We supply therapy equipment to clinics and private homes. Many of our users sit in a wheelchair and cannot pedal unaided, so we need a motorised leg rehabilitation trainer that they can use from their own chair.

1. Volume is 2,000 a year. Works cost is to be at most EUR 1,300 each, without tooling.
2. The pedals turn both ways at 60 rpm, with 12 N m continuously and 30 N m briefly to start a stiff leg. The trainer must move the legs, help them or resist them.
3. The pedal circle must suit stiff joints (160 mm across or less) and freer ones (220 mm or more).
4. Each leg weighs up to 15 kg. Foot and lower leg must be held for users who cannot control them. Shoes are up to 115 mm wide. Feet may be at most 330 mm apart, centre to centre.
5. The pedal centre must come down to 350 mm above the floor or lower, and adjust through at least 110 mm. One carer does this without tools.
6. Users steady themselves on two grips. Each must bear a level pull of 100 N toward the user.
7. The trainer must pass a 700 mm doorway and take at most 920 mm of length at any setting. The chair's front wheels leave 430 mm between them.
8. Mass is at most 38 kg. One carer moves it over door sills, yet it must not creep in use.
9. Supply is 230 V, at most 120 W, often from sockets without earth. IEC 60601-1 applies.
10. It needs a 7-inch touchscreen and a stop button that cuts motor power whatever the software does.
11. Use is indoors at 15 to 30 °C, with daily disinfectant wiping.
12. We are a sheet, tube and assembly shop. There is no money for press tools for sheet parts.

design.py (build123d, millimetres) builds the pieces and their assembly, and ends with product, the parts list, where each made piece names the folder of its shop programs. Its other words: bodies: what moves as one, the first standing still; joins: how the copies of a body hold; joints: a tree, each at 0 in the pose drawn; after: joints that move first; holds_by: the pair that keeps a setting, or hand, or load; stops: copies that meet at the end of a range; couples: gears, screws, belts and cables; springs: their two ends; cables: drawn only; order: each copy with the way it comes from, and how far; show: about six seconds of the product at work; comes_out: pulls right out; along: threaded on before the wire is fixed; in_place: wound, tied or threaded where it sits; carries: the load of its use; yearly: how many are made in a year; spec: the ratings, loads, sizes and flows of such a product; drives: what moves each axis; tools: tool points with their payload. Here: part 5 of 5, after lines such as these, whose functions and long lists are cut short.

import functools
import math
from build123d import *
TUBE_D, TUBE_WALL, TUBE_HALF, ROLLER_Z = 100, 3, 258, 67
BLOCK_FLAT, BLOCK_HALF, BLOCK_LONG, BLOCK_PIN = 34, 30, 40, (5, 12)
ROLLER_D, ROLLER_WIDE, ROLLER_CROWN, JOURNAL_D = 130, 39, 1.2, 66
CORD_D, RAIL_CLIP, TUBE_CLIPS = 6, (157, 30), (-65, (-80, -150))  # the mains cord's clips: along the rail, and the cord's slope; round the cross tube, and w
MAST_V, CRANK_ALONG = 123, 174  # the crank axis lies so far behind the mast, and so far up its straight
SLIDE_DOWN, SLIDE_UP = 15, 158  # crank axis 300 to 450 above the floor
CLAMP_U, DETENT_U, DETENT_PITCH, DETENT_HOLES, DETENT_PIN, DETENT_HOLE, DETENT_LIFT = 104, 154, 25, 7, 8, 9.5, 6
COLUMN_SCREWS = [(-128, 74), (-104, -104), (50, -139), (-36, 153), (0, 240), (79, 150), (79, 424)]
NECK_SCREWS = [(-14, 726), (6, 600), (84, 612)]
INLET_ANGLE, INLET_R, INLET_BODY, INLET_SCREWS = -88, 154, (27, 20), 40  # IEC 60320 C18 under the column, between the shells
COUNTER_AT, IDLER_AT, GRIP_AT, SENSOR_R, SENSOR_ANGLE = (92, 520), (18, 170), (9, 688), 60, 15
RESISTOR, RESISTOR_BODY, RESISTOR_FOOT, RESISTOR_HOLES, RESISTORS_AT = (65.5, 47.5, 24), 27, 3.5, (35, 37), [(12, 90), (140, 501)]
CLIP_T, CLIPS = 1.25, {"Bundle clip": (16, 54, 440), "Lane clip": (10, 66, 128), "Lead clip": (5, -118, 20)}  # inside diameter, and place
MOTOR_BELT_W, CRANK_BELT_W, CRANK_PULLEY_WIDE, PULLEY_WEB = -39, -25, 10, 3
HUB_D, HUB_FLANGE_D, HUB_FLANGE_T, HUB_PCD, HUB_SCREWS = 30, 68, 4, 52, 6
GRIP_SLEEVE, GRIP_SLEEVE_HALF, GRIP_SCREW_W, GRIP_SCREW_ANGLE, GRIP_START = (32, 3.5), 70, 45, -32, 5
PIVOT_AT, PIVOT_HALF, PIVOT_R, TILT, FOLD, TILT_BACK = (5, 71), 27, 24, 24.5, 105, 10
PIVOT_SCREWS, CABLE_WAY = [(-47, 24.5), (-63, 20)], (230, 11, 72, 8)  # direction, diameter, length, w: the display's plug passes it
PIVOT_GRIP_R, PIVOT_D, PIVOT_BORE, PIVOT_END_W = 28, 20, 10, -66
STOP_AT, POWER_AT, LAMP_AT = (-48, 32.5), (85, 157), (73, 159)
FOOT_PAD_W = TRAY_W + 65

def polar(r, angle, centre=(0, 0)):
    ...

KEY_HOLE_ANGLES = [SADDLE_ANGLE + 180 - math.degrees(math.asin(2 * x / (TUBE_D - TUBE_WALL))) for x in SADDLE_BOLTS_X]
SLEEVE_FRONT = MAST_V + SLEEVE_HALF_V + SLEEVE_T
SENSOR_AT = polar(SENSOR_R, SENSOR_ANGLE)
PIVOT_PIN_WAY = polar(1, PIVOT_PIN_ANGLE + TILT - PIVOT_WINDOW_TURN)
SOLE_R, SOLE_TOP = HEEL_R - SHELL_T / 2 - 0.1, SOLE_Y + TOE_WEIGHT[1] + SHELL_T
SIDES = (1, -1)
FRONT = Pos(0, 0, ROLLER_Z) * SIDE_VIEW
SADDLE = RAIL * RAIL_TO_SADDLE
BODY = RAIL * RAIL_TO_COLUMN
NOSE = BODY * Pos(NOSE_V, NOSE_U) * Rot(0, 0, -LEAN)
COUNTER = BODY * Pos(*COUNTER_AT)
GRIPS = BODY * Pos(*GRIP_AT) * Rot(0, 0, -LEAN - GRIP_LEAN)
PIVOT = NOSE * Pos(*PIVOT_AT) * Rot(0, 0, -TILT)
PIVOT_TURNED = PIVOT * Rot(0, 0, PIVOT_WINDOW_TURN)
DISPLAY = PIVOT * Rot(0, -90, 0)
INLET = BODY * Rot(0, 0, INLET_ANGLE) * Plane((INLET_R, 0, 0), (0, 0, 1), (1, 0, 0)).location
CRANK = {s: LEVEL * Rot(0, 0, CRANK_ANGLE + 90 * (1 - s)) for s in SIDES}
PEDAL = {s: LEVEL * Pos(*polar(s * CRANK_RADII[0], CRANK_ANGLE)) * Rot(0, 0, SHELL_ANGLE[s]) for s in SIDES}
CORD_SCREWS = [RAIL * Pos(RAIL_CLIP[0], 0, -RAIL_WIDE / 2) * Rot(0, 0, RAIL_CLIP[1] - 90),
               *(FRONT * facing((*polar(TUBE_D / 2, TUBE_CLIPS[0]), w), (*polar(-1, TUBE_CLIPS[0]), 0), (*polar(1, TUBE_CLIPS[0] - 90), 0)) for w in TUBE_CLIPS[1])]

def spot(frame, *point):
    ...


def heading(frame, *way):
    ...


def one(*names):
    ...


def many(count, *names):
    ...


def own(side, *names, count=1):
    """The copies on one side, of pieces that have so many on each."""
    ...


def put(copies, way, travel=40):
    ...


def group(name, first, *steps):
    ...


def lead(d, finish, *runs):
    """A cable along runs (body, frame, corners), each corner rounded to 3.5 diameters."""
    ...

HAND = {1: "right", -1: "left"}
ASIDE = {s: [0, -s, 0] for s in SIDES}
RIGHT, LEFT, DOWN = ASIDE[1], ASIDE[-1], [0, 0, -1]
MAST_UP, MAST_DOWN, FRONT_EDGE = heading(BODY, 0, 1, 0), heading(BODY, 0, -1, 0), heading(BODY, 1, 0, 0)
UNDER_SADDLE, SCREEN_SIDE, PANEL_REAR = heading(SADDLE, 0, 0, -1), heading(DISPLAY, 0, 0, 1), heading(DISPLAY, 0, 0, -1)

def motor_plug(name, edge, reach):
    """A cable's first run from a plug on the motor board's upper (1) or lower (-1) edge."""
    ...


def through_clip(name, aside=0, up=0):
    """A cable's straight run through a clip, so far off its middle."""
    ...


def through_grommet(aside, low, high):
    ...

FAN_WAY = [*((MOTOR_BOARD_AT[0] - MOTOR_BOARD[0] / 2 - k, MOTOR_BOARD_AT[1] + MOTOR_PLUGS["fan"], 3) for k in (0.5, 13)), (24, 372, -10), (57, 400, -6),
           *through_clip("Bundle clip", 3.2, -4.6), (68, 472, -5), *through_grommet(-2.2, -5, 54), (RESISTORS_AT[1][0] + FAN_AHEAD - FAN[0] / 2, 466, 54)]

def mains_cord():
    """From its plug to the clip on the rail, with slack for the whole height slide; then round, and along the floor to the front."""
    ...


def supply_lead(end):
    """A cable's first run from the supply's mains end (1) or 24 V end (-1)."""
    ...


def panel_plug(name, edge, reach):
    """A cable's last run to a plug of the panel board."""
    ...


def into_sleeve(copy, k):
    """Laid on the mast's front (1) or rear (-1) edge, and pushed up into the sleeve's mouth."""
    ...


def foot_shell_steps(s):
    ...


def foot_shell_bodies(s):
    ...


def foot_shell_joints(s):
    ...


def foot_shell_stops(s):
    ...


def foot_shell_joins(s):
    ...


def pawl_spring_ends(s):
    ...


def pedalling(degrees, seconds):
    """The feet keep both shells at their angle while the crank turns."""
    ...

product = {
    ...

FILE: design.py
    "bodies": {
        "base": one("Rail"),
        "column": [
            *one("Chassis plate", "Sleeve", "Sleeve cap", "Neck plate", "Gusset", "Chassis rib", "Crank housing", "Counter housing", "Grip sleeve", "Handle bracket", "Inlet bracket", "Clamp boss",
                 "Detent boss", "Gas spring cylinder", "Gas spring nut", "Clamp pad", "Clamp bush", "Detent body", "Crank circlip", "Counter circlip", "Motor stator", "Idler post",
                 "Idler inner", "Idler circlip", "Idler washer", "Idler screw", "Crank belt", "Motor belt", "Motor board", "Supply", "Crank sensor", "Mains inlet", "Grommet",
                 "Right column cover", "Left column cover", "Right neck cover", "Left neck cover", "Right head cover", "Left head cover", "Handle tube", "Handle foam",
                 "Pivot block", "Cable grip screw", "Side screw", "Column sink", "Head sink", "Fan", "Cord plug", *CLIPS),
            *many(2, "Crank bearing outer", "Counter bearing outer", "Liner", "Liner screw", "Liner nut", "Fan screw", "Brake resistor", "Inlet screw", "Grip tube", "Grip foam", "Grip screw", "Handle plug",
                  "Grip core", "Handle core", "Handle stub", "Handle bolt", "Pivot block screw"),
            *many(3, "Clip screw", "Head insert", "Right pillar", "Left pillar", "Head screw"),
            *many(4, "Motor screw", "Board standoff", "Board screw", "Supply screw"),
            *many(8, "Resistor screw"),
            *many(len(COLUMN_SCREWS + NECK_SCREWS), "Cover screw")],
        "clamp": one("Clamp knob"),
        "detent": one("Detent pin"),
        "crank": [*one("Crankshaft", "Crank key", "Crank hub", "Crank pulley", "Magnet", "Cover washer", "Crank spacer"), *many(HUB_SCREWS, "Pulley washer", "Pulley screw"), *many(4, "Pedal bearing inner"),
                  *many(2, "Crank bearing inner", "Crank", "Crank washer", "Crank bolt", "Pinch bolt", "Pinch nut", "Pedal axle", "Axle screw", "Axle spacer", "Axle circlip")],
        "countershaft": [*one("Countershaft", "Counter key", "Step pulley", "Step pulley washer", "Step pulley screw"), *many(2, "Counter bearing inner")],
        "rotor": one("Motor rotor", "Motor pulley", "Motor pulley screw"),
        "idler": one("Idler outer", "Idler pulley"),
        "display": [*one("Pivot shaft", "Pivot pin", "Washer pin", "Keyed washer", "Knob washer", "Pivot knob", "Display front", "Display back", "Touchscreen", "Panel board",
                         "Stop button", "Stop button nut", "Power button", "Power button nut", "Lamp"), *many(2, "Friction washer", "Pivot screw"), *many(4, "Display screw", "Panel board screw")],
        **foot_shell_bodies(1),
        **foot_shell_bodies(-1),
        **{f"{HAND[s]} roller": own(s, "Roller") for s in SIDES},
    },
    "joins": [
        *([*one(a, b), "weld"] for a, b in (
            ("Rear foot", "Rail"), ("Sleeve", "Chassis plate"), ("Sleeve cap", "Sleeve"), ("Crank housing", "Chassis plate"), ("Counter housing", "Chassis plate"),
            ("Gusset", "Crank housing"), ("Gusset", "Sleeve"), ("Gusset", "Chassis plate"), ("Neck plate", "Counter housing"), ("Neck plate", "Sleeve cap"), ("Grip sleeve", "Chassis plate"),
            ("Grip sleeve", "Neck plate"), ("Handle bracket", "Chassis plate"), ("Handle bracket", "Neck plate"), ("Clamp boss", "Sleeve"), ("Detent boss", "Sleeve"),
            ("Inlet bracket", "Chassis plate"), ("Chassis rib", "Chassis plate"), ("Chassis rib", "Crank housing"))),
        *([copy, seat, "press"] for copies, seat in (
            (one("Rail cap", "Mast plug", "Plug pin", "Eye pin"), "Rail-1"), (many(2, "Foot cap"), "Rear foot-1"), (many(2, "Blanking plug", "Tube plug"), "Cross tube-1"), (many(2, "Handle plug"), "Handle tube-1"),
            (many(2, "Crank bearing inner"), "Crankshaft-1"), (many(2, "Counter bearing inner"), "Countershaft-1"), (one("Idler inner"), "Idler post-1"),
            (one("Block pin"), "Cross tube-1"), (one("Block pin"), "Clamp block-1"), (one("Buffer") + many(2, "Plug glide"), "Mast plug-1"), (one("Idler outer"), "Idler pulley-1"),
            (many(4, "Board standoff"), "Chassis plate-1"), (many(3, "Head insert"), "Right head cover-1"),  # clinched, and melted in
            (one("Pivot pin", "Washer pin"), "Pivot shaft-1"), (one("Handle foam"), "Handle tube-1"), (one("Cord plug"), "Mains inlet-1")) for copy in copies),
        *([*own(s, "Grip foam", "Grip tube"), "press"] for s in SIDES),
        *([copy, "Rail-1", "weld"] for copy in many(2, "Saddle nut")),
        *([*own(s, "Grip core", "Grip tube"), "glue"] for s in SIDES),  # the cores are bonded in on a pin through their cross holes
        *([copy, "Handle tube-1", "glue"] for copy in many(2, "Handle core")),
        *([*one(a, b), "glue"] for a, b in (("Magnet", "Crank pulley"), ("Touchscreen", "Display front"), ("Lamp", "Display front"))),
        *([*one(a, b), "snap"] for a, b in (("Crank circlip", "Crank housing"), ("Counter circlip", "Counter housing"), ("Idler circlip", "Idler post"))),
        *foot_shell_joins(1),
        *foot_shell_joins(-1),
    ],
    "joints": [
        {"name": "height", "type": "slide", "on": "base", "moves": "column", "at": spot(BODY, MAST_V, CLAMP_U, 0), "axis": MAST_UP, "range": [-SLIDE_DOWN, SLIDE_UP],
         "after": {"clamp": 360, "detent": DETENT_LIFT}, "holds_by": one("Clamp pad", "Rail")},
        {"name": "clamp", "type": "screw", "on": "column", "moves": "clamp", "at": spot(BODY, SLEEVE_FRONT, CLAMP_U, 0), "axis": FRONT_EDGE, "pitch": 1.5, "range": [0, 8 * 360], "comes_out": True},
        {"name": "detent", "type": "slide", "on": "column", "moves": "detent", "at": spot(BODY, SLEEVE_FRONT, DETENT_U, 0), "axis": FRONT_EDGE, "range": [0, DETENT_LIFT], "holds_by": "hand"},
        {"name": "crank", "type": "hinge", "on": "column", "moves": "crank", "at": spot(BODY, 0, 0, 0), "axis": LEFT},
        {"name": "countershaft", "type": "hinge", "on": "column", "moves": "countershaft", "at": spot(COUNTER, 0, 0, 0), "axis": LEFT},
        {"name": "rotor", "type": "hinge", "on": "column", "moves": "rotor", "at": spot(NOSE, 0, 0, 0), "axis": LEFT},
        {"name": "idler", "type": "hinge", "on": "column", "moves": "idler", "at": spot(BODY, *IDLER_AT, CRANK_BELT_W), "axis": LEFT},
        # The pivot knob sets this friction; once set it turns with the display, and so has no joint of its own
        {"name": "display", "type": "hinge", "on": "column", "moves": "display", "at": spot(PIVOT, 0, 0, 0), "axis": RIGHT, "range": [-TILT_BACK, FOLD], "holds_by": one("Friction washer", "Pivot block")},
        *foot_shell_joints(1),
        *foot_shell_joints(-1),
        *({"name": f"{HAND[s]} roller", "type": "hinge", "on": "base", "moves": f"{HAND[s]} roller", "at": spot(FRONT, 0, 0, s * (TUBE_HALF + ROLLER_WIDE / 2)), "axis": LEFT} for s in SIDES),
    ],
    "stops": [
        {"joint": "height", "at": -SLIDE_DOWN, "between": one("Sleeve cap", "Buffer")},
        {"joint": "height", "at": SLIDE_UP, "between": one("Chassis plate", "Stop screw")},
        *({"joint": "detent", "at": lift, "between": one("Detent pin", "Detent body")} for lift in (0, DETENT_LIFT)),
        *({"joint": "display", "at": angle, "between": one("Pivot pin", "Pivot block")} for angle in (-TILT_BACK, FOLD)),
        *foot_shell_stops(1),
        *foot_shell_stops(-1),
    ],
    "springs": [pawl_spring_ends(s) for s in SIDES],
    "couples": [
        {"follows": "countershaft", "drive": "crank", "between": one("Step pulley", "Crank pulley"), "belt": "Crank belt-1"},
        {"follows": "rotor", "drive": "countershaft", "between": one("Motor pulley", "Step pulley"), "belt": "Motor belt-1"},
        {"follows": "idler", "drive": "crank", "between": one("Idler pulley", "Crank pulley"), "belt": "Crank belt-1", "crossed": True},
    ],
    # 0.6 N m rated and 1.5 N m peak at the motor, through two belt stages of 21.9 : 1 at their cords, at 92 %. The cranks' 60 rpm take 1310 of the motor's 2000 rpm,
    # and its back voltage reaches 24 V only at 105. The peak is for starting and for a stiff leg: the controller lowers the speed so as to draw 100 W at most.
    "drives": [{"joint": "crank", "by": one("Motor stator", "Motor rotor"), "rated": 12, "peak": 30, "speed": 360, "brake": False}],
    "tools": [{"on": own(s, "Sole")[0], "at": spot(PEDAL[s], 0, SOLE_TOP, s * FOOT_PAD_W), "payload_kg": 15} for s in SIDES],
    # Electrics, all on the sliding column:
    # Mains 100-240 V, 120 VA: cord, clipped to the base clear of the shells -> inlet -> sheathed two-core lead, with booted terminals -> supply, which has a fuse in each core.
    # All is doubly insulated (class II), so no earth.
    # 24 V, 6.3 A: supply -> two-core lead -> fuse of the motor board -> relay -> drive rail. The board makes 5 V, 50 mA for its controller and the sensors,
    # and 12 V, 15 mA for its gate drivers and comparators.
    # Motor, 6 A rated and 15 A peak in each phase: three half bridges on the drive rail -> three-core lead. Its Hall sensors and thermistor -> seven-core lead.
    # The current is read in steps of 0.05 A, which are 0.1 N m at the crank. At 18 A, or with the bridges at 100 C, comparators drop the relay; the controller can drop it too,
    # and lowers the torque as the winding gets hot.
    # Brake resistors, 2.4 A each in pulses, and 30 W each at the rated torque: chopper on the drive rail -> two four-core leads, which also carry their thermal switches.
    # Both lie on their sinks with thermal paste. Fan, 24 V, 60 mA: a switch of the motor board -> its two wires. It runs while the motor brakes, and draws 2.5 l/s up the column.
    # Crank sensor -> three-core lead -> an input of the motor board.
    # Display, 24 V, 0.2 A, serial link and stop loop: six-core lead, whose plugs pass the hollow pivot -> panel board, which makes 5 V and 3.3 V for itself, screen and ports.
    # Stop button: the relay holds itself through it and through the thermal switches. Once dropped it stays so, whatever the programs do, until the power button is pressed.
    # Power button and lamp -> panel board.
    "cables": [
        lead(CORD_D, "black rubber", *mains_cord()),
        lead(4, "black rubber", ("column", BODY, [*supply_lead(1), *((*polar(INLET_R - 23 - k, INLET_ANGLE), 0) for k in (12, 0))])),
        lead(5, "red plastic", ("column", BODY, [*supply_lead(-1), *through_clip("Lead clip"), (-112, 52, 12), (68.4, 52, 9.75), *through_clip("Lane clip", 2.4), *motor_plug("supply", -1, 22)[::-1]])),
        lead(6, "black rubber", ("column", BODY, [*motor_plug("motor", 1, 19), *through_clip("Bundle clip", -1.5), (68, 486, 3), (150, 486, 3), (209, 488, 3)])),
        lead(4, "grey plastic", ("column", BODY, [*motor_plug("Hall", 1, 19), *through_clip("Bundle clip", -2, -5.3), (66, 490, -4), (150, 490, -4), (208.6, 491, -4)])),
        lead(4, "white rubber", ("column", BODY, [(RESISTORS_AT[0][0] + RESISTOR[0] / 2, RESISTORS_AT[0][1], 2), (63.8, RESISTORS_AT[0][1], 2), *through_clip("Lane clip", -2.2, -1.8),
                                                  (64, 172, 3), *motor_plug("column resistor", -1, 18)[::-1]])),
        lead(4, "white rubber", ("column", BODY, [*motor_plug("head resistor", 1, 19), *through_clip("Bundle clip", 4.5), (72, 478, 0), *through_grommet(1.5, 0, 42),
                                                  (RESISTORS_AT[1][0] - RESISTOR_BODY / 2, RESISTORS_AT[1][1] - 12, 42)])),
        *(lead(1.2, finish, ("column", BODY * Pos(leg, -leg, leg), FAN_WAY)) for leg, finish in ((-0.45, "red plastic"), (0.45, "black plastic"))),
        lead(3, "grey plastic", ("column", BODY, [(*SENSOR_AT, 3), (*SENSOR_AT, 13.5), (58, 70, 13.5), *through_clip("Lane clip", -1.8, 2.4), (61, 190, 7), *motor_plug("sensor", -1, 12)[::-1]])),
        lead(4, "grey plastic", ("column", BODY, [*motor_plug("display", 1, 20), *through_clip("Bundle clip", -2, 5.3), (64, 492, 10), (125, 490, 10)]),
             ("column", NOSE, [(*polar(r, CABLE_WAY[0], PIVOT_AT), CABLE_WAY[3] - CABLE_WAY[1] / 2 + 2.1) for r in (CABLE_WAY[2] + 16, 2.1 - PIVOT_BORE / 2)]),
             ("display", DISPLAY, [(-78, 0, 0), (-78, 28, -4), *panel_plug("drive", -1, 14)])),
        lead(2.5, "red plastic", ("display", DISPLAY, [(*STOP_AT, 2), (*STOP_AT, -6), *panel_plug("stop", -1, 14)])),
        lead(2.5, "grey plastic", ("display", DISPLAY, [(*POWER_AT, 5), (*POWER_AT, -5), *panel_plug("power", 1, 18)])),
        *(lead(1, finish, ("display", DISPLAY, [(x + leg, y, z) for x, y, z in [(*LAMP_AT, 12.5), (*LAMP_AT, 2 + leg), *panel_plug("lamp", 1, 25 + leg)]]))
          for leg, finish in ((-1, "red plastic"), (1, "black plastic"))),
        lead(0.5, "#c08030 plastic", ("display", DISPLAY, [(40, 99, 11.5), (40, 99, -6), (19.5, 99, -6)])),
    ],
    "order": [
        {"put": one("Rail")},
        put(one("Rear foot"), DOWN),
        put(many(2, "Saddle nut"), UNDER_SADDLE),
        put(one("Rail cap"), [-1, 0, 0]),
        *(put(own(s, "Foot cap"), ASIDE[s]) for s in SIDES),
        put(many(2, "Rear pad"), DOWN),
        group("cross tube", one("Cross tube"), put(one("Clamp block"), RIGHT, TUBE_HALF + BLOCK_LONG), put(one("Block pin"), heading(SADDLE, 0, 0, 1))),
        put(one("Saddle"), UNDER_SADDLE),
        put(["@cross tube"], UNDER_SADDLE),
        put(many(2, "Saddle bolt"), UNDER_SADDLE, 130),
        *(put([copy], heading(FRONT, *polar(1, angle), 0), 15) for copy, angle in zip(many(2, "Blanking plug"), KEY_HOLE_ANGLES)),
        *(put(own(s, name, count=count), ASIDE[s], 50) for s in SIDES for name, count in (("Tube plug", 1), ("Roller", 1), ("Hub cap", 1), ("Cap screw", 3))),
        put(many(4, "Front pad"), DOWN),
        put(one("Mast plug"), MAST_UP), put(one("Plug pin"), RIGHT), put(many(2, "Plug glide"), LEFT, 20), put(one("Buffer"), MAST_UP),
        put(one("Gas spring cylinder", "Gas spring rod"), MAST_UP, 280), put(one("Eye pin"), RIGHT),
        group("crankshaft", one("Crankshaft"), *(put([f"Crank bearing {ring}-{k}" for ring in ("inner", "outer")], way, 60) for k, way in ((1, LEFT), (2, RIGHT)))),
        group("countershaft", one("Countershaft"), *(put([f"Counter bearing {ring}-{k}" for ring in ("inner", "outer")], way, 60) for k, way in ((1, LEFT), (2, RIGHT)))),
        group("pulley", one("Crank hub"), put(one("Crank pulley"), LEFT), put(many(HUB_SCREWS, "Pulley washer"), LEFT), put(many(HUB_SCREWS, "Pulley screw"), LEFT), put(one("Magnet"), RIGHT)),
        group("motor", one("Motor stator", "Motor rotor"), put(one("Motor pulley"), LEFT), put(one("Motor pulley screw"), [0, 0, 1], 15)),
        group("cooler", one("Head sink"), put(one("Fan"), MAST_DOWN), put(many(2, "Fan screw"), MAST_DOWN)),
        group("idler pulley", one("Idler pulley"), put(one("Idler inner", "Idler outer"), RIGHT)),
        group("idler", one("Idler post"), put(["@idler pulley"], LEFT), put(one("Idler circlip"), LEFT)),
        group("chassis", one("Chassis plate"),
              *(put(one(name), LEFT, 200) for name in ("Sleeve", "Sleeve cap", "Crank housing", "Counter housing", "Gusset", "Neck plate", "Grip sleeve", "Inlet bracket")),
              put(one("Chassis rib"), RIGHT),
              put(one("Handle bracket"), [1, 0, 0], 100),
              put(one("Clamp boss", "Detent boss"), FRONT_EDGE),
              put(many(4, "Board standoff"), RIGHT),
              put(["@crankshaft"], RIGHT, 90), put(one("Crank circlip"), RIGHT), put(one("Crank spacer"), RIGHT),
              put(["@countershaft"], RIGHT, 70), put(one("Counter circlip"), RIGHT),
              put(one("Motor board", "Brake resistor", "Supply", *CLIPS), LEFT, 60), put(one("Column sink", "Grommet"), RIGHT),
              put(many(4, "Board screw", "Resistor screw") + many(3, "Clip screw"), LEFT), put(many(4, "Supply screw"), RIGHT),
              put(one("Mains inlet"), heading(INLET, 0, 0, 1)), put(many(2, "Inlet screw"), heading(INLET, 0, 0, 1)),
              put(one("Crank sensor"), LEFT), put(one("Crank key"), heading(CRANK[1], 1, 0, 0), 10), put(["@pulley"], LEFT, 50), put(one("Cover washer"), LEFT),
              put(one("Counter key"), FRONT_EDGE, 10), put(one("Step pulley"), LEFT), put(one("Step pulley washer"), LEFT), put(one("Step pulley screw"), LEFT),
              put(["@motor"], RIGHT, 170), put(many(4, "Motor screw"), LEFT),
              put(["@cooler"], RIGHT, 60), put(["Brake resistor-2"], RIGHT), put(many(8, "Resistor screw")[4:], RIGHT),
              put(["@idler"], LEFT), put(one("Idler washer"), RIGHT), put(one("Idler screw"), RIGHT),
              {"put": one("Crank belt"), "in_place": "wound"}, {"put": one("Motor belt"), "in_place": "wound"},  # endless, and rolled on from the left
              put(one("Pivot block"), [0, 0, 1], 60), put(many(2, "Pivot block screw"), RIGHT)),
        # The chassis comes down on the gas spring's stud, and pushes the spring in by 12 before the stop screw's hole shows in its slot.
        put(["@chassis"], MAST_UP, 480), put(one("Gas spring nut"), MAST_UP, 15), put(one("Stop screw"), RIGHT),
        into_sleeve("Liner-1", 1), into_sleeve("Liner-2", -1), put(many(2, "Liner screw"), RIGHT), put(many(2, "Liner nut"), RIGHT),
        put(one("Detent body", "Detent pin"), FRONT_EDGE), *(put(one(name), FRONT_EDGE) for name in ("Clamp pad", "Clamp bush", "Clamp knob")),
        group("pivot", one("Pivot shaft"), put(["Friction washer-2"], RIGHT, 80), put(one("Pivot pin"), heading(PIVOT_TURNED, *PIVOT_PIN_WAY, 0)), put(one("Washer pin"), RIGHT)),
        group("display", one("Display back"), put(["@pivot"], SCREEN_SIDE), put(many(2, "Pivot screw"), PANEL_REAR), put(one("Panel board"), SCREEN_SIDE), put(many(4, "Panel board screw"), SCREEN_SIDE)),
        put(["@display"], LEFT, 150), *(put(one(name), RIGHT) for name in ("Friction washer", "Keyed washer", "Knob washer", "Pivot knob")),
        # The display's lead is drawn through block and shaft and plugged in now, while display and column are both open.
        put(one("Cable grip screw"), RIGHT),
        group("screen", one("Display front"), put(one("Touchscreen", "Lamp"), PANEL_REAR), put(one("Stop button", "Power button"), SCREEN_SIDE), put(one("Stop button nut", "Power button nut"), PANEL_REAR)),
        put(["@screen"], SCREEN_SIDE), put(many(4, "Display screw"), PANEL_REAR),
        put(one("Right column cover"), RIGHT, 120), put(one("Side screw"), RIGHT), put(one("Right neck cover"), RIGHT, 120),
        put(one("Left column cover"), LEFT, 120), put(one("Left neck cover"), LEFT, 120),
        put(many(len(COLUMN_SCREWS + NECK_SCREWS), "Cover screw"), LEFT, 70),
        group("right head", one("Right head cover"), put(many(3, "Head insert"), LEFT), put(many(3, "Right pillar"), LEFT)),
        put(["@right head"], RIGHT, 140), put(many(3, "Left pillar"), LEFT, 110),
        put(one("Left head cover"), LEFT, 100), put(many(3, "Head screw"), LEFT),
        *(step for s in SIDES for step in (
            group(f"{HAND[s]} grip", own(s, "Grip tube"), {"put": own(s, "Grip foam"), "along": own(s, "Grip tube")[0]}, put(own(s, "Grip core"), ASIDE[-s], 60)),
            put([f"@{HAND[s]} grip"], ASIDE[s], 80), put(own(s, "Grip screw"), heading(GRIPS, *polar(1, GRIP_SCREW_ANGLE), 0), 25))),
        put(["Handle stub-1"], [1, 0, 0], 60), put(["Handle stub-2"], LEFT, 60),
        group("handle", one("Handle tube"), {"put": one("Handle foam"), "along": "Handle tube-1"},
              *(put([f"{name}-{k}"], way, 60) for name in ("Handle core", "Handle plug") for k, way in ((1, RIGHT), (2, [-1, 0, 0])))),
        put(["@handle"], [1, 1, 0], 30), put(["Handle bolt-1"], [1, 0, 0], 80), put(["Handle bolt-2"], LEFT, 80),
        *foot_shell_steps(1),
        *foot_shell_steps(-1),
        put(one("Cord plug"), heading(INLET, 0, 0, 1), 30),
        *(put([copy], heading(place, 0, 0, -1), 12) for name in ("Cord clip", "Cord clip screw") for copy, place in zip(many(3, name), CORD_SCREWS)),
        put(one("Wall plug"), [1, 0, 0]),
    ],
    "show": [
        {"move": {"clamp": 360, "detent": DETENT_LIFT, "display": 30}, "seconds": 0.5},
        {"move": {"height": 4 * DETENT_PITCH}, "seconds": 1},
        {"move": {"clamp": 0, "detent": 0, "display": 0}, "seconds": 0.5},
        {"light": True, "seconds": 0.3},
        pedalling(900, 3),
        pedalling(720, 1.2),
    ],
    "carries": [{"on": own(s, "Sole"), "newtons": 150} for s in SIDES],
    "spec": {"size": [None, 600, 1090], "grams": 31000, "volts": 230, "watts": 120,
             "loads": [{"joint": "crank", "newton_metres": 30},  # which a foot meets with 430 N at the short radius
                       {"on": "Sole-1", "newtons": 430, "way": heading(PEDAL[1], 0, -1, 0), "at": spot(PEDAL[1], 0, SOLE_TOP, FOOT_PAD_W)},
                       *({"on": copy, "newtons": 100, "way": [-1, 0, 0]} for copy in many(2, "Grip foam"))]},
}
